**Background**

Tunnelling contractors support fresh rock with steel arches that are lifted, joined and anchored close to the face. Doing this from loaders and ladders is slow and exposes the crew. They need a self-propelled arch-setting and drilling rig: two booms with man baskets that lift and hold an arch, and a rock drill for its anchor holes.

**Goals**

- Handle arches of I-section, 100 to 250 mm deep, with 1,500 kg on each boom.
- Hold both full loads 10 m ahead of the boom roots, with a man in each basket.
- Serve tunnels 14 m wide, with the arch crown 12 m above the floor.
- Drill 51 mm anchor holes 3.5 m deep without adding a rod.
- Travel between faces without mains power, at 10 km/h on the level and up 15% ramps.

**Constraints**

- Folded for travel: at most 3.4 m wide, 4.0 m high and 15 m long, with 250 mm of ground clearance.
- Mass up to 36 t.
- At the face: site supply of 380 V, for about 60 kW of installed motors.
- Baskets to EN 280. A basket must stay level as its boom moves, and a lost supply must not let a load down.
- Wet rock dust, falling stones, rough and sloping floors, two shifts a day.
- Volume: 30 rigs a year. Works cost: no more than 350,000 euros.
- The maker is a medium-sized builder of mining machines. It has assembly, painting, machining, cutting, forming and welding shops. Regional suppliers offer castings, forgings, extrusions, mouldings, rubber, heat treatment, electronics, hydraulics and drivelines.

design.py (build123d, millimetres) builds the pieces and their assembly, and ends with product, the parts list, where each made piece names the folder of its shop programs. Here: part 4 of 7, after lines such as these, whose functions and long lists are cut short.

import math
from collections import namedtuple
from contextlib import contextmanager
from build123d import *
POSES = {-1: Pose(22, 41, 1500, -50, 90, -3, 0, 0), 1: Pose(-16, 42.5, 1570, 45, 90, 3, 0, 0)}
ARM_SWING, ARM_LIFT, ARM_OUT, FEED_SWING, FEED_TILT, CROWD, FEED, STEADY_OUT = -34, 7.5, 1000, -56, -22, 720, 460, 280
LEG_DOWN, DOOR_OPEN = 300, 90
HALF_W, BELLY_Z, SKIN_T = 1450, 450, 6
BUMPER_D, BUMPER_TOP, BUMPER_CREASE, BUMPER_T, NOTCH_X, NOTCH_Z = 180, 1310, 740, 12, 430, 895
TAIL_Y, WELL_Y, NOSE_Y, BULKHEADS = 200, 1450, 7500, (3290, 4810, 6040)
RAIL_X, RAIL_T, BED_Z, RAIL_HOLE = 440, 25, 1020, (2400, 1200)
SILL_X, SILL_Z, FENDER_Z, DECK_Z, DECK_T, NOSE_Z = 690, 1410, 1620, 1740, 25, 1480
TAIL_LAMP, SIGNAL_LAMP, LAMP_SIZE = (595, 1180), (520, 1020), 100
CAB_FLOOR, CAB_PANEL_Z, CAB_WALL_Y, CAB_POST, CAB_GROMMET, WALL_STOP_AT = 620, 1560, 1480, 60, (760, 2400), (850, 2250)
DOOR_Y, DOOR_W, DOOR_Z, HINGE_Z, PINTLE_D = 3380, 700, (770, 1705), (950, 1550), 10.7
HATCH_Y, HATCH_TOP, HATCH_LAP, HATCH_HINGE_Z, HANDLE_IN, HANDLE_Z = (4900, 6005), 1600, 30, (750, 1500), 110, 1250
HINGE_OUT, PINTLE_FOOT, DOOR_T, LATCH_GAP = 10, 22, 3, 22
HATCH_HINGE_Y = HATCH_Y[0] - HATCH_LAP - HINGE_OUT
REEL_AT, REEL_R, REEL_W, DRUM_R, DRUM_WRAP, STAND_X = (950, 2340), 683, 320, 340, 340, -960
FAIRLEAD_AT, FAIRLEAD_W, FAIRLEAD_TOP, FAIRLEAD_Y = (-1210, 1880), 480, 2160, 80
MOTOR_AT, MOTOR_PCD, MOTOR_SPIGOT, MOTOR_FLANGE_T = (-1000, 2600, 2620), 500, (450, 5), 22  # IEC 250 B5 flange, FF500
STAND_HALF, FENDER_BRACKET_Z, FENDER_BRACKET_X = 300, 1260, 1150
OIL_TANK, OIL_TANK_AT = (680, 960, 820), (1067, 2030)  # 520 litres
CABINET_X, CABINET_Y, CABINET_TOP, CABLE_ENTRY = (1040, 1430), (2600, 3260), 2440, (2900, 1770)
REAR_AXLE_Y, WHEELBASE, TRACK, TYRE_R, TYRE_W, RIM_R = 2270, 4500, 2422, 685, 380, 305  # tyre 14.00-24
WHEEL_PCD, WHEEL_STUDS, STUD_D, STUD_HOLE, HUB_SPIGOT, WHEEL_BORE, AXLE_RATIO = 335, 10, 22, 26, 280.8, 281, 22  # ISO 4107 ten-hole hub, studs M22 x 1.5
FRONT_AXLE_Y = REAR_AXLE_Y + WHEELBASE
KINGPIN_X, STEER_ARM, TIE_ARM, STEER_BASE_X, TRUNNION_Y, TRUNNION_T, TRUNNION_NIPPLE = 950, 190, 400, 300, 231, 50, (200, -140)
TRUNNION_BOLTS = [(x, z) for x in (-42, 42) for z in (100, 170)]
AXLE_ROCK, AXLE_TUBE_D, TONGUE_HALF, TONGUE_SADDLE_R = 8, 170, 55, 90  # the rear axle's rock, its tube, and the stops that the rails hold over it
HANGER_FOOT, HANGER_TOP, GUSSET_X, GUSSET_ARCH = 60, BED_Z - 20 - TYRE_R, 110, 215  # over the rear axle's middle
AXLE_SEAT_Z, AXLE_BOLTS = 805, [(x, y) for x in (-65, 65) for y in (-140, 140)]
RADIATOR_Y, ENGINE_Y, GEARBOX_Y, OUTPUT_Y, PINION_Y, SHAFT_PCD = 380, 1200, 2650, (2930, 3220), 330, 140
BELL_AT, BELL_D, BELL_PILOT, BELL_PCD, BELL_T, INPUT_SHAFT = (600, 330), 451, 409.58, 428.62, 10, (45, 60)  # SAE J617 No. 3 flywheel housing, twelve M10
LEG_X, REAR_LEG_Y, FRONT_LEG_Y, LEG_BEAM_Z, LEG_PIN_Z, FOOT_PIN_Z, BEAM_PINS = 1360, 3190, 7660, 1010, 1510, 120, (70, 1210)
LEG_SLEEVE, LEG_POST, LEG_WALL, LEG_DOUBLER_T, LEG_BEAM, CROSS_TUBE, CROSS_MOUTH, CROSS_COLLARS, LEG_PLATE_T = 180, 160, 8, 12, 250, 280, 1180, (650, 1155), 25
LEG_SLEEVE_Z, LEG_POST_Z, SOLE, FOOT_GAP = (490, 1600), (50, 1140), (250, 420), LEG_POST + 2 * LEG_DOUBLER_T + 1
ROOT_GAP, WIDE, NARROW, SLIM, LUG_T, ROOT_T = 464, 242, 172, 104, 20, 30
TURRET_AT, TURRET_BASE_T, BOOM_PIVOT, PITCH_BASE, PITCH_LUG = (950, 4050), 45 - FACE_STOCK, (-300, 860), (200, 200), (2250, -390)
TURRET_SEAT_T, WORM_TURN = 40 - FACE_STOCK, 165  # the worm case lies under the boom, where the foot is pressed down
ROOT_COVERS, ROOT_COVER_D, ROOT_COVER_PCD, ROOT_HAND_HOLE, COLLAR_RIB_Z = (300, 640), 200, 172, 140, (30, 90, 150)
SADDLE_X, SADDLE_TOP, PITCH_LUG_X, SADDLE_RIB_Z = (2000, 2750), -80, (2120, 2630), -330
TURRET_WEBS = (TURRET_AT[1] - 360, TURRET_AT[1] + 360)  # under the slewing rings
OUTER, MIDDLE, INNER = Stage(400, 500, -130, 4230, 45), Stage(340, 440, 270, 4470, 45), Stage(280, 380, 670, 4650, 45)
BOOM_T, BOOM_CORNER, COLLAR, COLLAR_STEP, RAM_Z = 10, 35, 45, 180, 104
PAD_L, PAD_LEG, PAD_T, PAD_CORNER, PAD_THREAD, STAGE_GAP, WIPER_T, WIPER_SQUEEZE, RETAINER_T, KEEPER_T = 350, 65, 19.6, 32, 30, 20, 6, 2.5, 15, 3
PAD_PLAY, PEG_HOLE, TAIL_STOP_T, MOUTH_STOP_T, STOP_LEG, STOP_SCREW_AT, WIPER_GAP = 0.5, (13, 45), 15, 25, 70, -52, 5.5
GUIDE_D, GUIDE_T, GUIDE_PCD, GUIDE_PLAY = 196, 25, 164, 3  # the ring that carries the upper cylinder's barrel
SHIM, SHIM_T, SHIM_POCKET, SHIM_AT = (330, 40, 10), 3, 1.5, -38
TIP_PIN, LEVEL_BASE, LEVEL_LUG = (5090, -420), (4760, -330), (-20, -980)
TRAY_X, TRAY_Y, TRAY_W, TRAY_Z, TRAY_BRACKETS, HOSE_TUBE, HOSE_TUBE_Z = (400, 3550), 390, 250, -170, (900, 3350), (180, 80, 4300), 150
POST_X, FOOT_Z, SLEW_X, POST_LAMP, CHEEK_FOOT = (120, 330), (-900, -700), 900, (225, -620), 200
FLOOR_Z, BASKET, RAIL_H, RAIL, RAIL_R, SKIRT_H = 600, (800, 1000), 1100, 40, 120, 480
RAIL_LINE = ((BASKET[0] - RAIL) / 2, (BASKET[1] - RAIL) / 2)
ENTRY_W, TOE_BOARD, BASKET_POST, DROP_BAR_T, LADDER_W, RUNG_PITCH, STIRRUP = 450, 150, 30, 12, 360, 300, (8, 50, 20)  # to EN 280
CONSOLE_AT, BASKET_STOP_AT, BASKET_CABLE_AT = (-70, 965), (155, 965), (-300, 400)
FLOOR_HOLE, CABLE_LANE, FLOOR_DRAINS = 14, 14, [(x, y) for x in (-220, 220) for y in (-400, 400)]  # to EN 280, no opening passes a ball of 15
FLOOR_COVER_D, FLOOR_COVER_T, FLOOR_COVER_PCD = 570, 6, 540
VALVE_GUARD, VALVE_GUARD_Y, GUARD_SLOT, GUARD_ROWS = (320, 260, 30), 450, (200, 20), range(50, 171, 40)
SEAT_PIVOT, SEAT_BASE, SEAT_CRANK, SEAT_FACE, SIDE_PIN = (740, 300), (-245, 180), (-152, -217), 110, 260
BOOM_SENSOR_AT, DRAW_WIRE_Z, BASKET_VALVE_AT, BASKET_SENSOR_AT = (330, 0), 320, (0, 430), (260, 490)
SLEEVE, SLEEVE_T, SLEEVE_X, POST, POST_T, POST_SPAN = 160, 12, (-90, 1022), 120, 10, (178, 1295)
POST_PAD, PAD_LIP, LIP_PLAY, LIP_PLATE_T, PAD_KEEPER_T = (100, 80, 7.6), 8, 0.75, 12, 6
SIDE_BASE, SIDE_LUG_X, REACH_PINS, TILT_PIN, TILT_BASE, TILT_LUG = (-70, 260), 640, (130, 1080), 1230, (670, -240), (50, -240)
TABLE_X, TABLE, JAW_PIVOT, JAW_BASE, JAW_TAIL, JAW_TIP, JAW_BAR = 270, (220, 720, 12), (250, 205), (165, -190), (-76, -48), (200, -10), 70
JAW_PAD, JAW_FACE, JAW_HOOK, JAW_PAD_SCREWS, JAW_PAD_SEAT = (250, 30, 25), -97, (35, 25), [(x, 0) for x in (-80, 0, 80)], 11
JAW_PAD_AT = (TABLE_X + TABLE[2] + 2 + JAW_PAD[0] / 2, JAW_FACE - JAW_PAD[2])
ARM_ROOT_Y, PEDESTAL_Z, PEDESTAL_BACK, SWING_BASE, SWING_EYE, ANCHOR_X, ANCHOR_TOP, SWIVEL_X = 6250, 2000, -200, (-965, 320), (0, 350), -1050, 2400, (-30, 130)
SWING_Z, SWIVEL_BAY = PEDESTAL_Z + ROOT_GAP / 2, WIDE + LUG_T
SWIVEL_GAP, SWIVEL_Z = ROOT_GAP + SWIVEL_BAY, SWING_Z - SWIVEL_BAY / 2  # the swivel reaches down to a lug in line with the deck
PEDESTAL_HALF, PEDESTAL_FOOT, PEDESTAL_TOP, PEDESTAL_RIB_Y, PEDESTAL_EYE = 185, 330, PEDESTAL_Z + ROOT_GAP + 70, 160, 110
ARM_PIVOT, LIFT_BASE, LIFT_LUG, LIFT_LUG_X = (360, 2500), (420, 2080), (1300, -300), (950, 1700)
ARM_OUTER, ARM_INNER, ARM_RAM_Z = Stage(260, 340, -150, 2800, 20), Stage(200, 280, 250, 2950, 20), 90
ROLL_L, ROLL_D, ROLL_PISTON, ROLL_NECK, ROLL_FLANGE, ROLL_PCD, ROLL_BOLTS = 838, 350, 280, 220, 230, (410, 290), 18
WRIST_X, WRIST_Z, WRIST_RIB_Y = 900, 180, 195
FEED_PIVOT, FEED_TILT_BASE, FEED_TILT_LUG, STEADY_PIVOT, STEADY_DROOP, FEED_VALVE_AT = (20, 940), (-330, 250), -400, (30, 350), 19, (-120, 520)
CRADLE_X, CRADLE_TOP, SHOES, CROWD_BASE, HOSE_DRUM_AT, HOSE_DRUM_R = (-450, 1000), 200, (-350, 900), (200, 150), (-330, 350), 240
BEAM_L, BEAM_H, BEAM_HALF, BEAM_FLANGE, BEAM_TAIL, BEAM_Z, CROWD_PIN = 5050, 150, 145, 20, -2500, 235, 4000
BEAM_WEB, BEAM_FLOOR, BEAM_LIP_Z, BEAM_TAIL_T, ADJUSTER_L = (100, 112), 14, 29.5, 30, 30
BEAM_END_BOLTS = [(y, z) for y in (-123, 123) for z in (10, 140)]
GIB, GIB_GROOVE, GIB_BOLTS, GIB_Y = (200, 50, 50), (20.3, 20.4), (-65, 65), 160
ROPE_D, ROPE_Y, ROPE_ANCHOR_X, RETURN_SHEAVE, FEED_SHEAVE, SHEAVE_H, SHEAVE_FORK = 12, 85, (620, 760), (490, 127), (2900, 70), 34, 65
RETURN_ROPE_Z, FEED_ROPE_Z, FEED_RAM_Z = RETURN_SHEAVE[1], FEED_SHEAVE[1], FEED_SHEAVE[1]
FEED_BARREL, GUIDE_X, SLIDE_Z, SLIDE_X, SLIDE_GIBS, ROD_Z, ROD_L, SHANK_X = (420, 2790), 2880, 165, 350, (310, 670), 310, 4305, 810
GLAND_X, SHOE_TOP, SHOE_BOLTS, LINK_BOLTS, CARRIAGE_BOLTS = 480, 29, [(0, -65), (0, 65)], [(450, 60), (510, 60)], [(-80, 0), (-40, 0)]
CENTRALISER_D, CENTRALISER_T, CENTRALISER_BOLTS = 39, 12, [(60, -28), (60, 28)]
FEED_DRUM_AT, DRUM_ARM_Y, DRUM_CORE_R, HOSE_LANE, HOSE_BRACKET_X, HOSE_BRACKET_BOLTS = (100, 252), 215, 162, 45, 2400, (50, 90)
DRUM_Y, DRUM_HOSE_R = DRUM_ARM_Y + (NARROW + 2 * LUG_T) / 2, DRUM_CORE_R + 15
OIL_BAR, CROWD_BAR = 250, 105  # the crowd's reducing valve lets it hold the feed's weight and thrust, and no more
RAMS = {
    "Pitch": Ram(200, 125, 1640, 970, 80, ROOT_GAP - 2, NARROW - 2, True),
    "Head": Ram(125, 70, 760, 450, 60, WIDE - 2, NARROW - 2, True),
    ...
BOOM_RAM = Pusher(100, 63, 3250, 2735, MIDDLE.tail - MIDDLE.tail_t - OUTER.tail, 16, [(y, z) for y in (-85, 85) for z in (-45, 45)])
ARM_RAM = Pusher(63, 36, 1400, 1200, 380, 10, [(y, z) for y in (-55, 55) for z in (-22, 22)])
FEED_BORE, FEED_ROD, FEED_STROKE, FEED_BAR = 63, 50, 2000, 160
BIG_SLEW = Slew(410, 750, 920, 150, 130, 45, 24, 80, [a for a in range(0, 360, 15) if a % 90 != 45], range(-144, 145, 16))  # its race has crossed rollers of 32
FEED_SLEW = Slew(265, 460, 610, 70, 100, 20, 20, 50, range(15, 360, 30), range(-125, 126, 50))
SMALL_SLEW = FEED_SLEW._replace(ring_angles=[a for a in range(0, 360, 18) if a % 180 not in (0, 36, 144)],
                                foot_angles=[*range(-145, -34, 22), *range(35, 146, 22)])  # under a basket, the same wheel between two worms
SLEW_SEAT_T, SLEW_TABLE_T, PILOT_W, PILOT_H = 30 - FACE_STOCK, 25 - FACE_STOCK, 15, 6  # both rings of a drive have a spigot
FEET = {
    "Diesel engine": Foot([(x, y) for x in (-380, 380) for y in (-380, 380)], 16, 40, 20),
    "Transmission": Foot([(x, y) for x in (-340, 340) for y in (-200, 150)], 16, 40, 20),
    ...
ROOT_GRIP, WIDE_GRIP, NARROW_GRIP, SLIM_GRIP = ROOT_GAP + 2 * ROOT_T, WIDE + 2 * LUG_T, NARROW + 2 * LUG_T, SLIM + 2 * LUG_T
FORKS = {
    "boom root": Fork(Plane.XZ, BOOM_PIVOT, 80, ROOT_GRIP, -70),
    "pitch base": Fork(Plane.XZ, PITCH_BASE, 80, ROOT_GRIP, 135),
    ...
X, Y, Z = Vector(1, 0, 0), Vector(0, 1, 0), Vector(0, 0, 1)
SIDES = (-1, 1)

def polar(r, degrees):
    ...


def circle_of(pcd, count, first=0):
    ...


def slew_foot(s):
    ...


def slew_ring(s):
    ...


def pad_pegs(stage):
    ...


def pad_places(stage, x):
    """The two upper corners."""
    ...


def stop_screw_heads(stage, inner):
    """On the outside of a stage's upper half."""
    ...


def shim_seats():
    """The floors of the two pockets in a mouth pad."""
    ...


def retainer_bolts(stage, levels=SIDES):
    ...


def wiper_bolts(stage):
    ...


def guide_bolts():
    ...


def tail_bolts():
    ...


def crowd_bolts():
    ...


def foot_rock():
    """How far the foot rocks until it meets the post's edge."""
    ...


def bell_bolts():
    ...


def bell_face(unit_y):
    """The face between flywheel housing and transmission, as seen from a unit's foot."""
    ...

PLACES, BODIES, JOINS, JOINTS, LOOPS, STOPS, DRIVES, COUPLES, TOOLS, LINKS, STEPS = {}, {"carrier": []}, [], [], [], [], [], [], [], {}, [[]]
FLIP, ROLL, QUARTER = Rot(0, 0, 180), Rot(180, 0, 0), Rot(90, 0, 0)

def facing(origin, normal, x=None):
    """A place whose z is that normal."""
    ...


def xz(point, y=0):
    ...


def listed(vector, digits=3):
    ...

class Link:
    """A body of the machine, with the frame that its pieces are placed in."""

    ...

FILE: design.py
def drive(link, by, rated, speed, brake=True):
    """The relief valves allow a tenth over the rating."""
    # a cylinder's brake is its load-holding valve
    DRIVES.append({"joint": link.name, "by": by, "rated": rated, "peak": round(1.1 * rated), "speed": speed, "brake": brake})


def geared(link, driver, ratio, between):
    COUPLES.append({"follows": link.name, "drive": driver.name, "ratio": ratio, "between": between, "unit": True})


def push(bore, pressure=OIL_BAR):
    """Newtons at working pressure."""
    return round(pressure / 10 * math.pi * bore**2 / 4, -2)


def lever_ram(kind, base, base_fork, moved, eye_fork, axis, way, heads=(1, 1), name=None):
    """A cylinder between two forks that turns a hinge. Its valve lies on the side of (along the cylinder) x axis."""
    ram, name, across = RAMS[kind], name or moved.name, Vector(base.way(axis))
    a, b = (link.point(FORKS[fork].plane.from_local_coords(FORKS[fork].at)) for link, fork in ((base, base_fork), (moved, eye_fork)))
    barrel = Link(base.name, Plane(a, b - a, (b - a).cross(across)).location).hinge(name + " barrel", (0, 0, 0), Y)
    rod = barrel.slide(name + " rod", X, (b - a).length - ram.closed, ram.stroke)
    pair = [barrel.add(("Arm swing" if kind == "Levelling" else kind) + " cylinder barrel"), rod.add(kind + " cylinder rod")]
    base.step(pair, way)
    LOOPS.append({"between": [rod.name, moved.name], "at": listed(b), "axis": base.way(axis)})
    base.pivot(base_fork, axis * heads[0])
    moved.pivot(eye_fork, Vector(Link(moved.name, moved.frame.inverse()).way(across * heads[1])))
    return pair


def inline_ram(kind, base, moved, place, twist=0):
    """A pinned cylinder that lies along a slide; the place is that of both links when it is closed."""
    pair = [base.add(kind + " cylinder barrel", place), moved.add(kind + " cylinder rod", place * Rot(twist, 0, 0))]
    drive(moved, pair, push(RAMS[kind].bore, RAMS[kind].bar), 100)
    return pair


def slew_drive(size, s, base, name, angle, span, rated, speed, turn=0, brake=True):
    moved, housing = base.hinge(name, (0, 0, s.height), Z, angle, span), base.at(Rot(0, 0, turn))
    pair = [housing.add(size + " slew housing"), moved.add(size + " slew ring", Pos(0, 0, -s.height))]
    base.step(pair, Z)
    housing.bolts(Pos(0, 0, s.foot), slew_foot(s), s.bolt, s.foot_bolt)
    drive(moved, pair, rated, speed, brake)
    return moved


def weld_tail_stops(link, stage, halves):
    for turn, half in zip((Location(), ROLL), halves):
        for place in pad_places(stage, stage.tail + PAD_L + PAD_PLAY + TAIL_STOP_T / 2):
            link.at(turn).put("Tail stop", place, Z, [half], 100)


def tail_pads(link, stage):
    for turn in (Location(), ROLL):
        for place in pad_places(stage, stage.tail + PAD_L / 2):
            link.at(turn).put("Boom pad", place, travel=100)
    link.bolts(facing((stage.tail - stage.tail_t, 0, 0), -X), pad_pegs(stage), 12, 60)


def fit_mouth(link, size, stage, inner, ram_z):
    """Each pad lies between its stop and the retainer, and draws out with its shims while the boom stays together."""
    link.bolts(facing((stage.tail - stage.tail_t, 0, ram_z), -X), [(0, 0)], 24, 80 if stage.tail_t > LUG_T else 60)
    for name, turn in (("upper", Location()), ("lower", ROLL)):
        half, stop_x = link.at(Pos(stage.mouth, 0, 0) * turn), -PAD_L / 2 - PAD_PLAY
        for k, pad in enumerate(map(half.at, pad_places(inner, -PAD_L / 2)), 1):
            with half.group(f"{link.name} {name} pad {k}", half.path(X * (PAD_L + 60), Z * 400)):
                pad.put("Mouth stop", Pos(stop_x - MOUTH_STOP_T / 2, 0, 0))
                pad.bolts(facing((stop_x - MOUTH_STOP_T, 0, 0), -X), [(0, 0)], 12, 60)
                pad.put("Mouth pad", way=X, travel=60)
                for seat in shim_seats():
                    pad.at(seat.location).put("Pad shim", Pos(0, 0, SHIM_T / 2), travel=10)
        for head in stop_screw_heads(stage, inner):
            link.at(turn).bolts(head.location, [(0, 0)], 12, 25, "Sunk screw")
        with half.group(f"{link.name} {name} retainer", half.path(X * 45, Z * 400)):
            half.put(size + " retainer", Pos(RETAINER_T / 2, 0, 0))
            half.put(size + " wiper", Pos(RETAINER_T + WIPER_T / 2, 0, 0), X)
            half.put(size + " wiper keeper", Pos(RETAINER_T + WIPER_GAP + KEEPER_T / 2, 0, 0), X)
            half.bolts(facing((RETAINER_T + WIPER_GAP + KEEPER_T, 0, 0), X), wiper_bolts(stage), 6, 20)
        half.bolts(facing((RETAINER_T, 0, 0), X), retainer_bolts(stage, [1]), 12, 35, way=half.path(X * 50, Z * 400))


def telescope_ram(piece, ram, base, moved, stage, z):
    """The barrel goes in through the stage's tail plate; the rod stays with the stage before."""
    place = Pos(stage.tail - stage.tail_t, 0, z)
    pair = [base.add(piece + " rod", place), moved.add(piece + " barrel", place)]
    moved.step(pair, -X, ram.length + 100)
    moved.bolts(facing((stage.tail - stage.tail_t - 20, 0, z), -X), ram.holes, ram.bolt, 40)
    drive(moved, pair, push(ram.bore), 150)

def fit_gripper_head(name, head):
    with head.group(name + " head weldment"):
        cheeks = head.pair("Gripper cheek", (NARROW + LUG_T) / 2)
        jaws = [head.put("Fixed jaw", Pos(0, 0, s * (WIDE + LUG_T) / 2), X, cheeks) for s in SIDES]
        table = head.put("Gripper table", Pos(TABLE_X + TABLE[2] / 2, 0, 0), Z, cheeks + jaws)
    for s in SIDES:
        pad = head.at(facing((*JAW_PAD_AT, s * (WIDE + LUG_T) / 2), Y))
        pad.put("Jaw pad", way=Y * -s, travel=300)
        pad.bolts(Pos(0, 0, JAW_PAD_SEAT), JAW_PAD_SCREWS, 8, 25, "Screw", 45)
    jaw = head.hinge(name + " jaw", JAW_PIVOT, -Z, 0, (-8, 64))
    with jaw.group(name + " jaw weldment", Y):
        hub = jaw.put("Jaw boss")
        for s in SIDES:
            jaw.put("Moving jaw", Pos(0, 0, s * (NARROW + LUG_T) / 2), Z * s, [hub])
        jaw.bushes(hub, Location(), 40, WIDE)
        jaw.put("Jaw bar", Pos(*JAW_TIP), X, travel=100)
        for s in SIDES:
            jaw.bolts(facing((*JAW_TIP, s * NARROW_GRIP / 2), Z * s), [(0, 0)], 20, 50)
    head.pivot("jaw pivot", Z)
    drive(jaw, lever_ram("Jaw", head, "jaw base", jaw, "jaw tail", Z, -Y), 8200, 20)  # 126 kN on levers of 66 or more
    return table


def post_pads(link, place):
    for turn in range(0, 360, 90):
        link.at(Rot(turn, 0, 0)).put("Post pad", place, travel=20)


def fit_gripper(name, sleeve, reach, tilt, payload):
    """The head tilts in the plane that the sleeve swings in, and the arch lies in that plane too."""
    post = sleeve.slide(name + " reach", X, reach, RAMS["Reach"].stroke).at(QUARTER)
    head = post.hinge(name + " tilt", (TILT_PIN, 0, 0), -Y, tilt, (-30, 30))
    across, tail, mouth = facing((TILT_PIN, 0, 0), Y), post.at(Pos(POST_SPAN[0], 0, 0) * FLIP), sleeve.at(Pos(SLEEVE_X[1], 0, 0))
    keeper, keeper_face = Pos(LIP_PLATE_T + PAD_KEEPER_T / 2, 0, 0), facing((LIP_PLATE_T + PAD_KEEPER_T, 0, 0), X)
    with post.group(name + " post weldment"):
        tube = post.put("Gripper post")
        hub = post.put("Tilt boss", across, Y, [tube])
        tail.put("Post tail", Pos(LIP_PLATE_T / 2, 0, 0), X, [tube])
        post.pair("Tilt bracket", POST / 2 + 6, [tube])
    post.bushes(hub, across, 40, NARROW)
    mouth.put("Guide keeper", keeper, -X, travel=900)
    post_pads(mouth, Pos(0, 0, SLEEVE / 2 - SLEEVE_T - POST_PAD[2]))
    post_pads(tail, Pos(0, 0, POST / 2 + POST_PAD[2]) * ROLL)
    tail.put("Slider keeper", keeper, X)
    tail.bolts(keeper_face, tail_bolts(), 10, 20)
    post.step(inline_ram("Reach", sleeve, post, Pos(REACH_PINS[0], 0, 0) * Rot(90, 0, 0)), -X, 1000)
    post.pin((REACH_PINS[1], 0, 0), Z, 30, POST)
    with sleeve.group(name + " sleeve weldment", -X, 1000):
        tube = sleeve.put("Gripper sleeve")
        hub = sleeve.put("Narrow boss", weld=[tube])
        mouth.put("Sleeve flange", Pos(6 - POST_PAD[0], 0, 0), X, [tube])
        mouth.put("Guide frame", Pos(LIP_PLATE_T / 2, 0, 0), X, [tube])
        sleeve.pair("Cylinder lug", (SLIM + LUG_T) / 2, [tube], Y, SIDE_LUG)
        sleeve.bushes(hub, Location(), 60, NARROW)
    sleeve.pin((REACH_PINS[0], 0, 0), Z, 30, SLEEVE)
    mouth.bolts(keeper_face, guide_bolts(), 10, 20)
    with head.group(name + " head", X):
        table = fit_gripper_head(name, head)
    head.pivot("tilt pin", Y)
    TOOLS.append({"on": table, "at": listed(head.point((TABLE_X + TABLE[2], 0, 0))), "payload_kg": payload})


def fit_tilt_ram(name):
    """It goes in last, as it lies over the eye of the cylinder that swings the sleeve."""
    post, head = LINKS[name + " reach"].at(QUARTER), LINKS[name + " tilt"]
    drive(head, lever_ram("Tilt", post, "tilt base", head, "tilt lug", -Y, -Z), 9500, 5)


def basket_top(deck, s):
    """On the basket's floor, with the console toward +y and the entry toward -y."""
    return deck.at(Pos(0, 0, FLOOR_Z + 8) * Rot(0, 0, 90 + 90 * s))


def fit_basket(name, s, deck):
    (x, y), top, gate_x = RAIL_LINE, basket_top(deck, s), (ENTRY_W + BASKET_POST) / 2
    knee, hand, lift = Pos(0, 0, SKIRT_H + RAIL / 2), Pos(0, 0, RAIL_H - RAIL / 2), RAIL_H - SKIRT_H - 2 * RAIL - DROP_BAR_T
    gate = top.at(Pos(0, -y, SKIRT_H + RAIL + DROP_BAR_T / 2)).slide(name + " drop bar", Z, 0, lift, holds_by="hand")

    def posts(turn, rails):
        return [top.put("Basket post", turn * Pos(side * u, v, SKIRT_H + RAIL), Z, [under]) for side, under in zip(SIDES, rails) for u, v in ((x, y - 200), (gate_x, y))]

    with deck.group(name + " platform weldment"):
        table = deck.put("Slew table", Pos(0, 0, SLEW_TABLE_T / 2))
        floor = deck.put("Basket floor", Pos(0, 0, FLOOR_Z + 4) * Rot(90 + 90 * s, 0, 0), Z, deck.pair("Platform cheek", (WIDE + LUG_T) / 2, [table], Z))
        top.put("Ladder rung", Pos(0, 10 - y, -8 - RUNG_PITCH), -Y, [top.put("Ladder stirrup", Pos(0, 10 - y, -8), -Z, [floor])])
        top.put("Valve guard", Pos(0, VALVE_GUARD_Y, -8), Y, [floor])
        deck.put("Harness eye", Pos(60 - x, 0, FLOOR_Z + 8), Z, [floor])
        closed, entry = top.put("Basket skirt", weld=[floor]), top.put("Entry skirt", FLIP, Z, [floor])
        whole = top.put("Basket rail", knee, Z, [closed])
        stubs = [top.put("Knee rail", FLIP * knee * Rot(0, 90 - 90 * side, 0), Z, [entry, whole]) for side in SIDES]
        first, entry_posts = top.put("Basket rail", hand, Z, posts(Location(), [whole, whole])), posts(FLIP, stubs)
        bar_copy = gate.put("Drop bar")
        second = top.put("Basket rail", FLIP * hand, Z, [*entry_posts, first])
        top.put("Console plate", Pos(0, y, 0), Y, [first])
    STOPS.extend({"joint": gate.name, "at": at, "between": [bar_copy, end]} for at, end in ((0, stubs[0]), (lift, second)))
    deck.bolts(Pos(0, 0, SLEW_TABLE_T), slew_ring(SMALL_SLEW), SMALL_SLEW.bolt, 60, travel=RAIL_H + FLOOR_Z + 50)
    top.put("Floor cover", Pos(0, 0, FLOOR_COVER_T / 2), travel=RAIL_H + 50)
    top.bolts(Pos(0, 0, FLOOR_COVER_T), circle_of(FLOOR_COVER_PCD, 4), 6, 12, "Sunk screw")
    for lane in SIDES:
        deck.put("Floor grommet", Pos(BASKET_CABLE_AT[0], -s * (BASKET_CABLE_AT[1] + lane * CABLE_LANE), FLOOR_Z + 4), travel=200)
    for unit, at in (("Basket console", CONSOLE_AT), ("Stop button", BASKET_STOP_AT)):
        top.mount(unit, facing(xz(at, y - 3), -Y), travel=200)


def fit_head(side, s, pose, inner):
    """The levelling only ever cancels the boom's pitch; past 5 degrees, either channel of the basket's inclinometer stops the boom (EN 280).
    The gripper dips by itself to take a lying arch from inside its curve, fixed jaw beneath, and stands it up across the basket's front, crown on top."""
    arm = inner.hinge(side + " levelling", xz(TIP_PIN), -Y, -pose.pitch, (-60, 10))
    with arm.group(side + " drop arm weldment", X):
        hub = arm.put("Wide boss", facing((0, 0, 0), Y))
        sides = arm.pair("Drop arm side", (NARROW + LUG_T) / 2, [hub])
        arm.put("Drop arm front", way=X, weld=sides)
        back = arm.put("Drop arm back", way=-Z, weld=sides)
        arm.put("Slew seat", Pos(SLEW_X, 0, FOOT_Z[1] + SLEW_SEAT_T / 2), Z, [*sides, back])
        arm.bushes(hub, facing((0, 0, 0), Y), 60, WIDE)
    inner.pivot("tip", Y)
    drive(arm, lever_ram("Levelling", inner, "level base", arm, "level lug", -Y, -X), 100000, 3)  # 385 kN on levers of 263 or more
    arm.lamp(xz(POST_LAMP, -s * (NARROW / 2 + LUG_T)), Y * -s)
    deck = slew_drive("Small", SMALL_SLEW, arm.at(Pos(SLEW_X, 0, FOOT_Z[1] + SLEW_SEAT_T)), side + " head slew", pose.slew, (-90, 90), 48000, 5)  # two worms of 24 kN m
    fit_basket(side, s, deck)
    seat = deck.hinge(side + " gripper pitch", xz(SEAT_PIVOT), -Y, pose.arm, (-20, 90))
    with seat.group(side + " seat weldment", -Z):
        hub = seat.put("Wide boss", facing((0, 0, 0), Y))
        face = seat.put("Seat face", Pos(SEAT_FACE + 10, 0, 0), X, seat.pair("Seat side", (NARROW + LUG_T) / 2, [hub]))
        for z in SIDES:
            seat.put("Seat fork", Pos(0, 0, z * (NARROW + LUG_T) / 2), X, [face])
        seat.bushes(hub, facing((0, 0, 0), Y), 60, WIDE)
    deck.pivot("seat pivot", -Y)
    drive(seat, lever_ram("Head", deck, "seat base", seat, "seat crank", Y, -X, (-s, 1)), 44000, 5)  # 307 kN on levers of 146 or more
    valve = deck.at(facing(xz(BASKET_VALVE_AT, -s * (WIDE / 2 + LUG_T)), Y * -s))
    valve.put("Basket valve", way=deck.path(Y * -s * 35, X * -600))
    valve.bolts_from_side(Pos(0, 0, FEET["Basket valve"].t), *FEET["Basket valve"][:3])
    deck.mount("Inclinometer", facing(xz(BASKET_SENSOR_AT, s * (WIDE / 2 + LUG_T)), Y * s))
    sleeve = seat.hinge(side + " gripper swing", (SIDE_PIN, 0, 0), Z, pose.side, (-20, 20))
    with sleeve.group(side + " gripper", X):
        fit_gripper(side + " gripper", sleeve, pose.reach, pose.tilt, 1500)
    seat.pivot("side pin", -Z)
    drive(sleeve, lever_ram("Side", seat, "side base", sleeve.at(SIDE_LUG), "lug", -Z, Y), 40000, 5)  # it pulls with 198 kN on levers of 206 or more
    fit_tilt_ram(side + " gripper")


def weld_stage(link, half, tail, stage):
    upper = link.put(half)
    halves = [upper, link.put(half, ROLL, -Z, [upper])]
    link.put(tail, Pos(stage.tail - stage.tail_t / 2, 0, 0), -X, halves)
    return halves


def weld_collars(link, piece, stage, halves):
    """Two collars round the mouth, with ribs between them."""
    collars = [link.put(piece, Pos(stage.mouth - x, 0, 0), X, halves) for x in (COLLAR_STEP + 10, 10)]
    for half, s in zip(halves, SIDES):
        for z in COLLAR_RIB_Z:
            link.pair("Collar rib", (stage.w + COLLAR - 5) / 2, [half, *collars], place=Pos(stage.mouth - 10 - COLLAR_STEP / 2, 0, -s * z))
    return collars


def turret_place(s):
    """The top of a turret's seat, with x forward."""
    return Pos(s * TURRET_AT[0], TURRET_AT[1], DECK_Z + TURRET_SEAT_T) * Rot(0, 0, 90)


def fit_boom(side, s):
    pose, outboard = POSES[s], FLIP if s > 0 else Location()
    turret = slew_drive("Boom", BIG_SLEW, CARRIER.at(turret_place(s)), side + " boom swing", pose.swing, sorted((20 * s, -60 * s)), 40000, 3, s * WORM_TURN)
    with turret.group(side + " turret weldment"):
        table = turret.put("Turret base", Pos(0, 0, TURRET_BASE_T / 2))
        turret.pair("Turret cheek", (ROOT_GAP + ROOT_T) / 2, [table, turret.put("Turret web", Pos(-200, 0, 0), Z, [table])])
    turret.bolts(Pos(0, 0, TURRET_BASE_T), slew_ring(BIG_SLEW), BIG_SLEW.bolt, 80)
    outer = turret.hinge(side + " boom pitch", xz(BOOM_PIVOT), -Y, pose.pitch, (-10, 60))
    middle = outer.slide(side + " middle stage", X, pose.stage, BOOM_RAM.stroke)
    inner = middle.slide(side + " inner stage", X, pose.stage, BOOM_RAM.stroke)
    with outer.group(side + " boom", X):
        with inner.group(side + " inner weldment"):
            tube = weld_stage(inner, "Inner boom half", "Inner tail plate", INNER)
            weld_tail_stops(inner, INNER, tube)
            tip = inner.put("Tip plate", Pos(INNER.mouth + 10, 0, 0), X, tube)
            inner.put("Wire anchor", Pos(INNER.mouth + 10, 0, 0), Z, [tip])
            inner.put("Tip web", way=X, weld=[tip, *inner.pair("Tip cheek", (WIDE + LUG_T) / 2, [tip], X)])
            bracket = inner.put("Tube bracket", Pos(INNER.mouth + 10, 0, 0) * outboard, Y * -s, [tip])
            inner.put("Hose tube", Pos(0, -s * TRAY_Y, HOSE_TUBE_Z), Z, [bracket])
        tail_pads(inner, INNER)
        guide = inner.at(Pos(INNER.tail - INNER.tail_t, 0, RAM_Z) * FLIP)
        guide.put("Barrel guide", Pos(GUIDE_T / 2, 0, 0), X)
        guide.put("Barrel guide keeper", Pos(GUIDE_T + KEEPER_T / 2, 0, 0), X)
        guide.bolts(facing((GUIDE_T + KEEPER_T, 0, 0), X), circle_of(GUIDE_PCD, 4, 45), 10, 40)
        telescope_ram("Telescope", BOOM_RAM, middle, inner, INNER, -RAM_Z)
        with middle.group(side + " middle weldment", -X, 4400):
            tube = weld_stage(middle, "Middle boom half", "Middle tail plate", MIDDLE)
            weld_tail_stops(middle, MIDDLE, tube)
            collars = weld_collars(middle, "Middle collar", MIDDLE, tube)
            middle.put("Middle tube rest", Pos(MIDDLE.mouth - COLLAR_STEP - 10, 0, 0) * outboard, Y * -s, collars[:1])
        fit_mouth(middle, "Middle", MIDDLE, INNER, -RAM_Z)
        tail_pads(middle, MIDDLE)
        telescope_ram("Telescope", BOOM_RAM, outer, middle, MIDDLE, RAM_Z)
        with outer.group(side + " outer weldment", -X, 4500):
            tube = weld_stage(outer, "Outer boom half", "Outer tail plate", OUTER)
            hub = outer.put("Root boss", facing((0, 0, 0), Y), Y, outer.pair("Root doubler", OUTER.w / 2 + 6, tube))
            weld_collars(outer, "Outer collar", OUTER, tube)
            saddle = outer.put("Pitch saddle", way=-Z, weld=tube[1:])
            lugs = outer.pair("Pitch lug", (NARROW + ROOT_T) / 2, [saddle], -Z)
            for end, x in zip(SIDES, PITCH_LUG_X):
                outer.put("Saddle rib", Pos(x + end * ROOT_T / 2, 0, 0), -Z, [saddle, *lugs])
            brackets = [outer.put("Tray bracket", Pos(x, 0, 0) * outboard, Y * -s, tube[1:]) for x in TRAY_BRACKETS]
            outer.put("Hose tray", Pos(0, -s * TRAY_Y, TRAY_Z), Z, brackets)
            outer.bushes(hub, facing((0, 0, 0), Y), 80, ROOT_GAP)
        fit_mouth(outer, "Outer", OUTER, MIDDLE, RAM_Z)
        outer.mount("Boom sensor", Pos(*BOOM_SENSOR_AT, OUTER.h / 2))
        for face in [outer.at(facing((x, y * (OUTER.w / 2 + 12), 0), Y * y, Z)) for x in ROOT_COVERS for y in SIDES]:
            face.put("Root cover", Pos(0, 0, 1.5), face.path(Z * 10, X * 400))
            face.bolts(Pos(0, 0, 3), circle_of(ROOT_COVER_PCD, 2, 90), 8, 12)
    turret.pivot("boom root", Y * -s)
    drive(outer, lever_ram("Pitch", turret, "pitch base", outer, "pitch lug", Y, X), 490000, 2.5)
    fit_head(side, s, pose, inner)


def fit_gibs(link, x, z, upward):
    """A pair of gibs round a flange at that height, bolted to a plate above or below them."""
    for turn in (Location(), FLIP):
        place = Pos(x, 0, z) * turn * Pos(0, GIB_Y, 0)
        link.at(place).put("Gib", way=Y if upward else link.at(place).path(Y * 25, X * -450), travel=25)
        face = link.at(place * (ROLL if upward else Location()) * Pos(0, 0, GIB[2] / 2))
        face.put("Gib keeper", Pos(0, 0, KEEPER_T / 2), travel=20)
        face.bolts(Pos(0, 0, KEEPER_T), [(u, 0) for u in GIB_BOLTS], 10, 65)


def fit_drum(name, link, at, s):
    middle = xz(at, s * DRUM_Y)
    drum = link.hinge(name, middle, Y).at(facing((0, 0, 0), Y * s))
    with drum.group(name + " weldment"):
        hub = drum.put("Hose drum hub")
        core = drum.put("Hose drum core", weld=[drum.put("Hose drum disc", Pos(0, 0, -82.5), -Z, [hub])])
        drum.put("Hose drum disc", Pos(0, 0, 82.5), Z, [hub, core])
    link.at(Pos(middle - Y * s * LUG_T / 2)).pivot("drum", Y * -s)


def fit_centraliser(link, x, way):
    for turn in (Location(), FLIP):
        half = link.at(facing((x, 0, ROD_Z), way) * turn)
        half.put("Centraliser half", Pos(0, 0, CENTRALISER_T / 2), X, travel=150)
        half.bolts(Pos(0, 0, CENTRALISER_T), CENTRALISER_BOLTS, 12, 30)


def fit_feed_cylinder(beam, barrel):
    """With its shoe, its sheaves and the carriage of the hose drum, which goes at half the drill's speed."""
    pair = [beam.add("Feed rod"), barrel.add("Feed barrel")]
    beam.step(pair, Z)
    barrel.put("Gland shoe", Pos(GLAND_X, 0, (BEAM_FLOOR + SHOE_TOP) / 2), -Z)
    barrel.bolts(Pos(GLAND_X, 0, SHOE_TOP + 8), SHOE_BOLTS, 8, 20)
    barrel.put("Rope sheave", Pos(xz(RETURN_SHEAVE)))
    barrel.at(Pos(xz(RETURN_SHEAVE) - Z * SHEAVE_H / 2) * ROLL).clip(30, SHEAVE_H)
    barrel.put("Rope sheave", Pos(xz(FEED_SHEAVE)), X)
    barrel.pin(xz(FEED_SHEAVE), Z, 30, SHEAVE_FORK)
    with barrel.group("drum carriage weldment", barrel.path(Y * -70, Z * 300)):
        carriage = barrel.put("Drum carriage", Pos(0, 0, SLIDE_Z + 6))
        barrel.put("Drum link", Pos(0, -44, 0), -Z, [carriage])
        barrel.put("Drum post", Pos(0, DRUM_ARM_Y, 0), Y, [carriage])
    barrel.bolts(facing((0, -48, 0), -Y), LINK_BOLTS, 8, 20)
    fit_gibs(barrel, GIB[0] / 2, BEAM_H - BEAM_FLANGE / 2, True)
    return pair, carriage


def fit_feed(beam):
    barrel = beam.slide("feed cylinder", X, FEED / 2, FEED_STROKE, (0, 0, FEED_RAM_Z))
    slide = beam.slide("drill feed", X, FEED, 2 * FEED_STROKE, (0, 0, SLIDE_Z))
    shank = slide.hinge("drill rotation", (SHANK_X - 100, 0, ROD_Z), X).at(Pos(100 - SHANK_X, 0, 0))
    beam.put("Feed beam")
    with barrel.group("feed cylinder with sheaves", -X, 3100):
        pair, rear_carriage = fit_feed_cylinder(beam, barrel)
    drive(slide, pair, push(FEED_BORE, FEED_BAR) / 2, 300)
    fit_drum("feed drum", barrel, FEED_DRUM_AT, 1)
    beam.put("Hose bracket", Pos(HOSE_BRACKET_X, 0, 0), Y)
    beam.bolts(facing((HOSE_BRACKET_X, BEAM_WEB[1] + 6, FEED_DRUM_AT[1] - DRUM_HOSE_R), Y), [(x, 0) for x in HOSE_BRACKET_BOLTS], 8, 16)
    with barrel.group("middle guide", X, 2300):
        carriage = barrel.put("Guide carriage", Pos(GUIDE_X, 0, SLIDE_Z + 7.5))
        barrel.put("Middle guide", Pos(GUIDE_X + 50, 0, 0), Z, [carriage])
        fit_gibs(barrel, GUIDE_X, BEAM_H - BEAM_FLANGE / 2, True)
    barrel.bolts(Pos(GUIDE_X, 0, SLIDE_Z + 15), CARRIAGE_BOLTS, 16, 40)
    with slide.group("drill slide weldment"):
        bed = slide.put("Drill slide", Pos(0, 0, SLIDE_Z + 7.5))
        slide.put("Rope anchor", Pos(0, -ROPE_Y, 0), -Z, [bed])
    for x in SLIDE_GIBS:
        fit_gibs(slide, x, BEAM_H - BEAM_FLANGE / 2, True)
    COUPLES.append({"follows": barrel.name, "drive": slide.name, "ratio": 0.5, "cable": True})  # it is the barrel that pulls the slide
    drill = [slide.add("Rock drill", Pos(SLIDE_X, 0, SLIDE_Z + 15)), shank.add("Shank adapter")]
    slide.step(drill, Z)
    slide.bolts(Pos(SLIDE_X, 0, SLIDE_Z + 40), *FEET["Rock drill"][:3])
    drive(shank, drill, 1000, 1500, brake=False)
    beam.put("Beam tail plate", Pos(-BEAM_TAIL_T / 2, 0, 0), -X)
    STOPS.extend({"joint": slide.name, "at": at - FEED, "between": [bed, end]} for at, end in ((0, rear_carriage), (2 * FEED_STROKE, carriage)))
    beam.bolts(facing((-BEAM_TAIL_T, 0, 0), -X, -Y), BEAM_END_BOLTS, 10, 50)
    beam.bolts(facing((-BEAM_TAIL_T, 0, FEED_RAM_Z), -X), [(0, 0)], 24, 60)
    with beam.group("front guide weldment", X):
        guide = beam.put("Front guide", Pos(BEAM_L + 10, 0, 0))
        beam.put("Guide nose", facing((BEAM_L + 65, 0, ROD_Z), X), X, [guide])
        beam.pair("Stinger", 18, [guide], X, Pos(BEAM_L + 20, 0, 0))
    beam.bolts(facing((BEAM_L + 20, 0, 0), X), BEAM_END_BOLTS, 10, 40)
    for x, z, way in ((-BEAM_TAIL_T, FEED_ROPE_Z, -X), (BEAM_L + 20, RETURN_ROPE_Z, X)):
        beam.at(facing((x, ROPE_Y, z), way)).put("Rope adjuster")
    shank.put("Drill rod", Pos(SHANK_X, 0, 0), X, travel=ROD_L)
    shank.put("Drill bit", Pos(SHANK_X + ROD_L - 60, 0, 0), X)
    fit_centraliser(barrel, GUIDE_X + 60, X)
    fit_centraliser(beam, BEAM_L, -X)
    with beam.group("crowd bracket", -Z):
        under = beam.put("Crowd plate", Pos(CROWD_PIN, 0, -7.5))
        beam.pair("Cylinder lug", (SLIM + LUG_T) / 2, [under], -Z, CROWD_LUG)
    beam.bolts(CROWD_LUG, crowd_bolts(), 12, 35)


def fit_cradle(fork):
    cradle = fork.hinge("feed tilt", xz(FEED_PIVOT), -Y, FEED_TILT, (-30, 10), after={"foot gripper pitch": -10})
    with cradle.group("cradle weldment"):
        hub = cradle.put("Narrow boss", facing((0, 0, 0), Y))
        sides = cradle.pair("Cradle side", (SLIM + LUG_T) / 2, [hub])
        shoes = [cradle.put("Cradle shoe", Pos(x, 0, CRADLE_TOP + 10), Z, sides) for x in SHOES]
        cradle.put("Drum arm", Pos(0, -DRUM_ARM_Y, 0), -Y, shoes[:1])
        cradle.bushes(hub, facing((0, 0, 0), Y), 60, NARROW)
    fork.pivot("feed pivot", Y)
    drive(cradle, lever_ram("Swing", fork, "feed tilt base", cradle, "feed tilt lug", Y, -X), 24000, 5)
    fit_drum("hose drum", cradle, HOSE_DRUM_AT, -1)
    crowd = cradle.slide("feed crowd", X, CROWD, RAMS["Crowd"].stroke, (0, 0, BEAM_Z))
    beam = crowd.at(Pos(BEAM_TAIL, 0, BEAM_Z))
    with crowd.group("feed"):
        fit_feed(beam)
    for x in SHOES:
        fit_gibs(cradle, x, BEAM_Z + BEAM_FLANGE / 2, False)
    cradle.step(inline_ram("Crowd", cradle, crowd, Pos(xz(CROWD_BASE))), X, 2300)
    cradle.pivot("crowd base", Y)
    beam.at(CROWD_LUG).pivot("lug", -Y)


def fit_wrist(tip):
    roll = tip.hinge("feed roll", (ROLL_L / 2, 0, 0), X, 0, (-180, 180)).at(Pos(-ROLL_L / 2, 0, 0))
    pair = [tip.add("Roll actuator shaft"), roll.add("Roll actuator housing")]
    tip.step(pair, X)
    tip.bolts_from_side(facing((30, 0, 0), X), circle_of(ROLL_PCD[0], ROLL_BOLTS), 20, 60)
    drive(roll, pair, 69000, 10)
    with roll.group("wrist weldment", X):
        back = roll.put("Wrist plate", Pos(ROLL_L + 15, 0, 0))
        ribs = roll.pair("Wrist rib", WRIST_RIB_Y, [back], X, Pos(ROLL_L + 30, 0, 0)) + roll.pair("Wrist rear rib", WRIST_RIB_Y, [back], -X, Pos(ROLL_L, 0, 0) * FLIP)
        roll.put("Wrist seat", Pos(WRIST_X, 0, WRIST_Z + SLEW_SEAT_T / 2), Z, [back, *ribs])
    roll.bolts(facing((ROLL_L + 30, 0, 0), X), circle_of(ROLL_PCD[1], ROLL_BOLTS), 20, 60)
    fork = slew_drive("Feed", FEED_SLEW, roll.at(Pos(WRIST_X, 0, WRIST_Z + SLEW_SEAT_T)), "feed swing", FEED_SWING, (-95, 95), 28000, 5)
    with fork.group("feed fork weldment"):
        table = fork.put("Feed table", Pos(0, 0, SLEW_TABLE_T / 2))
        webs = [fork.put(web, weld=[table]) for web in ("Fork front web", "Fork rear web")]
        fork.pair("Feed fork", (NARROW + LUG_T) / 2, [table, *webs, fork.put("Fork cap", weld=webs)])
    fork.bolts(Pos(0, 0, SLEW_TABLE_T), slew_ring(FEED_SLEW), FEED_SLEW.bolt, 60)
    seat = fork.at(Pos(xz(STEADY_PIVOT)) * Rot(0, STEADY_DROOP, 0) * Rot(90, 0, 0))
    sleeve = seat.hinge("foot gripper pitch", (0, 0, 0), Z, 0, (-20, 20), after={"feed tilt": -FEED_TILT})
    with sleeve.group("foot gripper", X):
        fit_gripper("foot gripper", sleeve, STEADY_OUT, 0, 250)
    fork.pivot("steady pivot", -Y)
    drive(sleeve, lever_ram("Swing", fork, "steady base", sleeve.at(SIDE_LUG), "lug", Y, xz(polar(1, 45 - STEADY_DROOP))), 16000, 5)
    fit_tilt_ram("foot gripper")
    fit_cradle(fork)
    for s in SIDES:
        fork.mount("Basket valve", facing(xz(FEED_VALVE_AT, s * (NARROW / 2 + LUG_T)), Y * s, Z))


def swing_side(link, s):
    """At the height of the swing cylinders, turned over for the right one."""
    return link.at(Pos(0, 0, SWING_Z) * Rot(90 - 90 * s, 0, 0))


def swing_lugs(link, piece, way, base):
    for z in SIDES:
        link.put(piece, Pos(0, 0, z * (WIDE + LUG_T) / 2), way, [base])


def fit_drill_arm():
    swivel = ARM_ROOT.hinge("drill arm swing", (0, 0, SWING_Z), Z, ARM_SWING, (-35, 35)).at(Pos(0, 0, -SWING_Z))
    with swivel.group("swivel weldment", X):
        hub = swivel.put("Swivel boss", Pos(0, 0, SWIVEL_Z))
        plates = [swivel.put("Swivel diaphragm", Pos(0, 0, SWIVEL_Z + k * SWIVEL_BAY), way, [hub]) for k, way in ((0, Z), (1, Z), (-1, -Z))]
        fronts = [swivel.put("Swivel front web", Pos(SWIVEL_X[1] - 25, 0, SWIVEL_Z + k * SWIVEL_BAY / 2), X, [plates[0], plates[k]]) for k in SIDES]
        for s in SIDES:
            web = swing_side(swivel, s).put("Swivel rear web", way=Y, weld=plates[:2])
            swing_lugs(swing_side(swivel, s), "Swivel lug", Y, swivel.put("Swivel cheek", Pos(0, s * (ROOT_GAP + ROOT_T) / 2, 0), Y * s, [*plates, *fronts, web]))
        swivel.bushes(hub, Pos(0, 0, SWIVEL_Z), 80, SWIVEL_GAP)
    ARM_ROOT.at(Pos(0, 0, SWIVEL_Z)).pivot("pedestal", Z)
    rams = [lever_ram("Arm swing", swing_side(ARM_ROOT, -s), "swing base", swing_side(swivel, -s), "swing eye", -Z, Y, (s, s), side + " arm swing") for side, s in NAMED_SIDES]
    drive(swivel, rams[0], 180000, 5)  # one cylinder pushes with 385 kN while its twin pulls with 259, on levers of 280 or more
    outer = swivel.hinge("drill arm lift", xz(ARM_PIVOT), -Y, ARM_LIFT, (-30, 45))
    inner = outer.slide("drill arm extension", X, ARM_OUT, ARM_RAM.stroke)
    with outer.group("drill arm", X):
        with inner.group("arm inner weldment"):
            tube = weld_stage(inner, "Arm inner half", "Arm inner tail", ARM_INNER)
            weld_tail_stops(inner, ARM_INNER, tube)
            inner.put("Arm tip flange", Pos(ARM_INNER.mouth + 20, 0, 0), X, tube)
        tail_pads(inner, ARM_INNER)
        telescope_ram("Arm extension", ARM_RAM, outer, inner, ARM_INNER, ARM_RAM_Z)
        with outer.group("arm outer weldment", -X, 3100):
            tube = weld_stage(outer, "Arm outer half", "Arm outer tail", ARM_OUTER)
            hub = outer.put("Root boss", facing((0, 0, 0), Y), Y, outer.pair("Arm doubler", ARM_OUTER.w / 2 + 7.5, tube))
            outer.put("Arm collar", Pos(ARM_OUTER.mouth - 10, 0, 0), X, tube)
            outer.pair("Lift lug", (ARM_OUTER.w + ROOT_T) / 2, tube)
            outer.bushes(hub, facing((0, 0, 0), Y), 80, ROOT_GAP)
        fit_mouth(outer, "Arm", ARM_OUTER, ARM_INNER, ARM_RAM_Z)
    swivel.pivot("arm root", Y)
    drive(outer, lever_ram("Lift", swivel, "lift base", outer, "lift lug", -Y, X - Z * 0.1), 260000, 5)  # 785 kN on levers of 333 or more
    fit_wrist(inner.at(Pos(ARM_INNER.mouth + 40, 0, 0)))


def weld_leg_tube(link, piece, size, pin_z, weld, way=X):
    tube = link.put(piece, way=way, weld=weld)
    for s in SIDES:
        link.put("Leg doubler", Pos(s * (size + LEG_DOUBLER_T) / 2, 0, pin_z), X * s, [tube], 100)
    return tube


def weld_pintles(wall, x, y, heights):
    s = math.copysign(1, x)
    for z in heights:
        CARRIER.put("Hinge pintle", Pos(x + s * HINGE_OUT, y, z - 50) * Rot(0, 0, 90 + 90 * s), X * s, [wall])

def weld_frame():
    c = CARRIER
    belly = c.put("Belly plate", Pos(0, 0, BELLY_Z + 5))
    members = [c.put("Cross member", Pos(0, y, 0), Z, [belly]) for y in BULKHEADS]
    rails = {s: c.put("Front rail", Pos(s * (RAIL_X + RAIL_T / 2), 0, 0), X * s, [belly, *members]) for s in SIDES}
    tails = {s: c.put("Rear rail", Pos(s * (RAIL_X + RAIL_T / 2), 0, 0), X * s, [rails[s]]) for s in SIDES}
    both = list(rails.values())
    bed = c.put("Engine bed", Pos(0, 0, BED_Z - 10), Z, tails.values())
    back = c.put("Bumper back", Pos(0, TAIL_Y - 10, 0), -Y, tails.values())
    nose = c.put("Nose plate", Pos(0, NOSE_Y + 10, 0), Y, both)
    cross = c.put("Leg cross tube", Pos(0, FRONT_LEG_Y, LEG_BEAM_Z), Y, [nose])
    for x in [s * x for s in SIDES for x in CROSS_COLLARS]:
        c.put("Cross collar", Pos(x, FRONT_LEG_Y, LEG_BEAM_Z), Y, [cross, nose])
    nose_deck = c.put("Nose deck", Pos(0, 0, NOSE_Z - 5), Z, [nose, *both])
    hangers = [c.put("Axle hanger", Pos(0, REAR_AXLE_Y + s * (TRUNNION_Y + TRUNNION_T + 12.5), TYRE_R), -Z, [bed]) for s in SIDES]
    webs, fenders, sills = {}, {}, {}
    for s in SIDES:
        c.put("Hanger gusset", Pos(s * GUSSET_X, REAR_AXLE_Y, TYRE_R), -Z, [bed, *hangers])
        c.put("Axle seat", Pos(s * (RAIL_X + RAIL_T / 2), FRONT_AXLE_Y, AXLE_SEAT_Z + 12.5), -Z, [rails[s]])
        webs[s] = [c.put("Outrigger web", Pos(0, y, 0) * Rot(0, 0, 90 - 90 * s), X * s, [belly, rails[s]]) for y in BULKHEADS + TURRET_WEBS]
        weld_leg_tube(c.at(Pos(s * LEG_X, REAR_LEG_Y, 0)), "Leg sleeve", LEG_SLEEVE, LEG_PIN_Z, webs[s][:1], X * s)
        sills[s] = c.put("Engine sill", Pos(0, 0, SILL_Z - 10) * Rot(0, 90 - 90 * s, 0), Z, [tails[s]])
        brackets = [c.put("Fender bracket", Pos(0, MOTOR_AT[1] + y * STAND_HALF, 0) * Rot(0, 0, 90 - 90 * s), X * s, [tails[s], sills[s]]) for y in SIDES]
        fenders[s] = c.put("Rear fender", Pos(s * OIL_TANK_AT[0], 0, 0), Z, [webs[s][0], *brackets])
    deck = c.put("Boom deck", Pos(0, 0, DECK_Z - DECK_T / 2), Z, [*both, *webs[-1], *webs[1]])
    floor = c.put("Cab floor", Pos(0, 0, CAB_FLOOR - 5), X, [tails[1], back, fenders[1]])
    reel_deck = c.put("Reel deck", weld=[sills[-1], fenders[-1]])
    post = c.put("Cab post", Pos(HALF_W - SKIN_T - CAB_POST / 2, TAIL_Y + CAB_POST / 2, 0), Z, [floor, back])
    for s in SIDES:
        flank = Pos(s * (HALF_W - SKIN_T / 2), 0, 0)
        wall = c.put("Side wall", flank, X * s, [deck, nose, nose_deck, *webs[s]])
        c.put("Rear skirt", flank, X * s, [fenders[s]])
        c.put("Cab side" if s > 0 else "Reel deck side", flank, X * s, [back, floor if s > 0 else reel_deck])
        weld_pintles(wall, s * HALF_W, HATCH_HINGE_Y, HATCH_HINGE_Z)
        if s < 0:
            weld_pintles(wall, -HALF_W, DOOR_Y, HINGE_Z)
    ends = [c.put("Bumper end", Pos(s * x, 0, 0), -Y, [back]) for s in SIDES for x in (NOTCH_X + BUMPER_T / 2, HALF_W - 20)]
    c.put("Bumper sill", Pos(0, 0, NOTCH_Z - BUMPER_T / 2), -Y, [back, *ends[::2]])
    for s, end in zip(SIDES, ends[::2]):
        c.put("Lamp bracket", Pos(s * TAIL_LAMP[0], 0, TAIL_LAMP[1]), -Y, [back])
        c.put("Tow eye", Pos(s * (NOTCH_X - 10), 0, 1100), -Y, [end])
    c.put("Bumper skin", way=-Y, weld=[back, *ends])
    panel = c.put("Cab rear panel", Pos(0, TAIL_Y - 2, 0), Z, [back, post])
    c.put("Cab roof", weld=[post, panel, c.put("Cab front wall", Pos(0, CAB_WALL_Y, 0), Z, [fenders[1]])])
    stand = c.at(Pos(*MOTOR_AT[:2]))
    sides = stand.pair("Motor stand side", STAND_HALF, [fenders[-1]], Z)
    brace = stand.put("Motor stand back", Pos(15 - STAND_HALF, 0, 0), Z, [fenders[-1], *sides])
    stand.put("Motor stand top", Pos(0, 0, MOTOR_AT[2] - MOTOR_FLANGE_T - 10), Z, [*sides, brace])
    stand = c.put("Reel stand", Pos(STAND_X + 10, *REEL_AT), Z, [reel_deck])
    c.pair("Reel brace", 330, [stand, reel_deck], Z, Pos(STAND_X + 20, REEL_AT[0], SILL_Z))
    c.put("Fairlead bracket", Pos(FAIRLEAD_AT[0], FAIRLEAD_Y, 0), Z, [reel_deck])
    shell = c.put("Cabinet shell", weld=[fenders[1]])
    c.put("Cabinet top", Pos(0, 0, CABINET_TOP + 2), Z, [shell, c.put("Cabinet frame", Pos(CABINET_X[1] + 4, 0, 0), Z, [shell])])
    back = ARM_ROOT.put("Pedestal back", Pos(PEDESTAL_BACK - 12.5, 0, 0), Z, [deck])
    lugs = [ARM_ROOT.put("Pedestal lug", Pos(0, 0, SWIVEL_Z + s * (SWIVEL_GAP + ROOT_T) / 2), X, base) for s, base in zip(SIDES, ([deck, members[-1]], [back]))]
    ARM_ROOT.put("Pedestal gusset", way=X, weld=[lugs[0], members[-1], nose_deck])
    anchor = ARM_ROOT.put("Pedestal anchor", Pos(ANCHOR_X - 12.5, 0, 0), Z, [deck, *ARM_ROOT.pair("Pedestal rib", PEDESTAL_RIB_Y, [deck, back], Z)])
    ARM_ROOT.pair("Anchor rib", SWING_BASE[1], [deck, anchor], Z)
    for s in SIDES:
        swing_lugs(swing_side(ARM_ROOT, s), "Anchor lug", X, anchor)
        c.put("Turret seat", turret_place(s) * Rot(0, 0, s * WORM_TURN) * Pos(0, 0, -TURRET_SEAT_T / 2), Z, [deck])


def fit_leg(name, base):
    leg = base.slide(name, -Z, LEG_DOWN, RAMS["Leg"].stroke, (0, 0, 800))
    down = leg.at(Pos(0, 0, LEG_DOWN))
    shoe = down.hinge(name + " foot", (0, 0, FOOT_PIN_Z), X, 0, (-foot_rock(), foot_rock()), holds_by="load", after={name: -LEG_DOWN / 2}).at(Pos(0, 0, -FOOT_PIN_Z))
    with down.group(name + " with cylinder", -Z, 1200):
        post = weld_leg_tube(down, "Leg post", LEG_POST, FOOT_PIN_Z, [], Z)
        down.step(inline_ram("Leg", base, leg, Plane((0, 0, LEG_PIN_Z), -Z, Y).location), Z, 1100)
        with shoe.group(name + " foot weldment", -Z):
            sole = shoe.put("Leg foot", Pos(0, 0, LEG_PLATE_T / 2))
            for s in SIDES:
                shoe.put("Foot cheek", Pos(s * (FOOT_GAP + LUG_T) / 2, 0, 0), Z, [sole])
        down.pin((0, 0, FOOT_PIN_Z), X, 60, FOOT_GAP + 2 * LUG_T)
    STOPS.extend({"joint": shoe.name, "at": s * foot_rock(), "between": [sole, post]} for s in SIDES)
    base.pin((0, 0, LEG_PIN_Z), X, 60, LEG_SLEEVE + 2 * LEG_DOUBLER_T)


def fit_legs(side, s):
    outward = Rot(0, 0, 90 - 90 * s)
    fit_leg(side + " rear leg", CARRIER.at(Pos(s * LEG_X, REAR_LEG_Y, 0) * outward))
    tube = CARRIER.at(Pos(0, FRONT_LEG_Y, LEG_BEAM_Z) * outward)
    beam = tube.slide(side + " leg beam", X, 0, RAMS["Spread"].stroke)
    with beam.group(side + " leg beam with cylinder", X, 1500):
        end = beam.put("Leg beam end", Pos(LEG_X - (LEG_SLEEVE + LEG_PLATE_T) / 2, 0, 0), X, [beam.put("Leg beam")])
        weld_leg_tube(beam.at(Pos(LEG_X, 0, -LEG_BEAM_Z)), "Leg sleeve", LEG_SLEEVE, LEG_PIN_Z, [end])
        beam.step(inline_ram("Spread", tube, beam, Pos(BEAM_PINS[0], 0, 0) * Rot(90, 0, 0)), -X, 1200)
        beam.pin((BEAM_PINS[1], 0, 0), Z, 30, LEG_BEAM)
    tube.pin((BEAM_PINS[0], 0, 0), Z, 30, CROSS_TUBE)
    fit_leg(side + " front leg", beam.at(Pos(LEG_X, 0, -LEG_BEAM_Z)))


def wheel_hub(name, base, x, piece):
    wheel = base.hinge(name + " wheel", (x, 0, 0), X).at(facing((0, 0, 0), X))
    return wheel, wheel.add(piece)


def fit_driveline():
    c, wheels = CARRIER, []
    line = Link(c.hinge("driveline", (0, sum(OUTPUT_Y) / 2, TYRE_R), Y).name)
    middle = c.at(Pos(0, REAR_AXLE_Y, TYRE_R))
    axle = middle.hinge("rear axle rock", (0, 0, 0), Y, 0, (-AXLE_ROCK, AXLE_ROCK), holds_by="load")
    with middle.group("rear axle with steering", -Z):
        unit, knuckles = [axle.add("Rear axle"), line.add("Rear pinion", facing((0, REAR_AXLE_Y, TYRE_R), Y))], {}
        for side, s in NAMED_SIDES:
            knuckles[s] = axle.hinge(side + " steering", (s * KINGPIN_X, 0, 0), Z, 0, (-25, 25) if s > 0 else None)
            outward = knuckles[s].at(Rot(0, 90 - 90 * s, 0))
            unit.append(outward.add("Steering knuckle"))
            wheel, hub = wheel_hub(side + " rear", outward, TRACK / 2 - KINGPIN_X, "Rear hub")
            shaft = axle.at(Rot(0, 90 - 90 * s, 0)).hinge(side + " half shaft", (0, 0, 0), X)
            unit += [hub, shaft.add("Rear half shaft")]
            wheels.append(wheel)
            geared(shaft, line, s / AXLE_RATIO, [unit[-1], unit[1]])
            geared(wheel, shaft, 1, unit[-2:])
        axle.step(unit, Z)
        STOPS.extend({"joint": axle.name, "at": -s * AXLE_ROCK, "between": [unit[0], f"Rear rail-{k}"]} for k, s in enumerate(SIDES, 1))
        drive(knuckles[1], lever_ram("Steering", axle, "steering base", knuckles[1], "steering arm", Z, -Y), 14000, 10, brake=False)
        tie = knuckles[1].hinge("tie rod", (0, -TIE_ARM, 0), Z)
        tie.put("Tie rod", Pos(-KINGPIN_X, 0, 0), -Y)
        LOOPS.append({"between": [tie.name, knuckles[-1].name], "at": listed(knuckles[-1].point((0, -TIE_ARM, 0))), "axis": [0, 0, 1]})
        for s in SIDES:
            knuckles[s].pivot("tie arm", Z)
            axle.at(facing((0, s * TRUNNION_NIPPLE[0], TRUNNION_NIPPLE[1]), -Z)).put("Grease nipple")
            with middle.group(f"trunnion bearing {s + 2}", Y * s, 70):
                seat = middle.put("Trunnion plate", Pos(0, s * (TRUNNION_Y + TRUNNION_T / 2), 0))
                JOINS.append([middle.at(facing((0, s * TRUNNION_Y, 0), Y * -s)).put("Bush 80"), seat, "press"])
    for s in SIDES:
        middle.bolts(facing((0, s * (TRUNNION_Y + TRUNNION_T + 25), 0), Y * s, X * -s), TRUNNION_BOLTS, 20, 60, travel=170)
    flanges = [facing((0, y, TYRE_R), way) for y, way in zip(OUTPUT_Y, (-Y, Y))]
    line.put("Rear propeller shaft", flanges[0], [[0, 150, 0], [0, 0, -600]])
    with c.group("engine with transmission", Z, 2200):  # bolted together on the bench, they ride on their rubber mounts as one
        c.put("Diesel engine", Pos(0, ENGINE_Y, BED_Z))
        gearbox = [c.add("Transmission", Pos(0, GEARBOX_Y, BED_Z)), line.add("Transmission output", facing((0, OUTPUT_Y[0], TYRE_R), Y))]
        c.step(gearbox, Y, 150)
        c.bolts_from_side(Pos(0, 0, BED_Z) * bell_face(0).offset(BELL_T).location, bell_bolts(), 10, 25)
    for unit, y in (("Diesel engine", ENGINE_Y), ("Transmission", GEARBOX_Y)):
        c.bolts(Pos(0, y, BED_Z + FEET[unit].t), *FEET[unit][:3])
    line.put("Front propeller shaft", flanges[1], Y, travel=4600)
    front = c.at(Pos(0, FRONT_AXLE_Y, TYRE_R))
    unit = [front.add("Front axle"), line.add("Front pinion", facing((0, FRONT_AXLE_Y, TYRE_R), -Y))]
    for side, s in NAMED_SIDES:
        wheel, hub = wheel_hub(side + " front", front.at(Rot(0, 0, 90 - 90 * s)), TRACK / 2, "Front hub")
        wheels.append(wheel)
        unit.append(hub)
        geared(wheel, line, s / AXLE_RATIO, [hub, unit[1]])
    front.step(unit, -Z)
    drive(line, gearbox, 2600, 6400)  # the torque is that of low gear and the speed that of high
    for s in SIDES:
        c.bolts(Pos(s * (RAIL_X + RAIL_T / 2), FRONT_AXLE_Y, AXLE_SEAT_Z - 25) * ROLL, AXLE_BOLTS, 20, 50)
    for place in (*flanges, facing((0, FRONT_AXLE_Y - PINION_Y, TYRE_R), -Y)):
        line.bolts(place * Pos(0, 0, 12), circle_of(SHAFT_PCD, 4, 45), 12, 25)
    c.mount("Radiator", Pos(0, RADIATOR_Y, BED_Z), travel=1600)
    for wheel in wheels:
        wheel.step([wheel.add("Wheel rim"), wheel.add("Tyre")], Z)
        wheel.step([wheel.add("Wheel nut", Pos(*stud, 80)) for stud in circle_of(WHEEL_PCD, WHEEL_STUDS)], Z, 110)
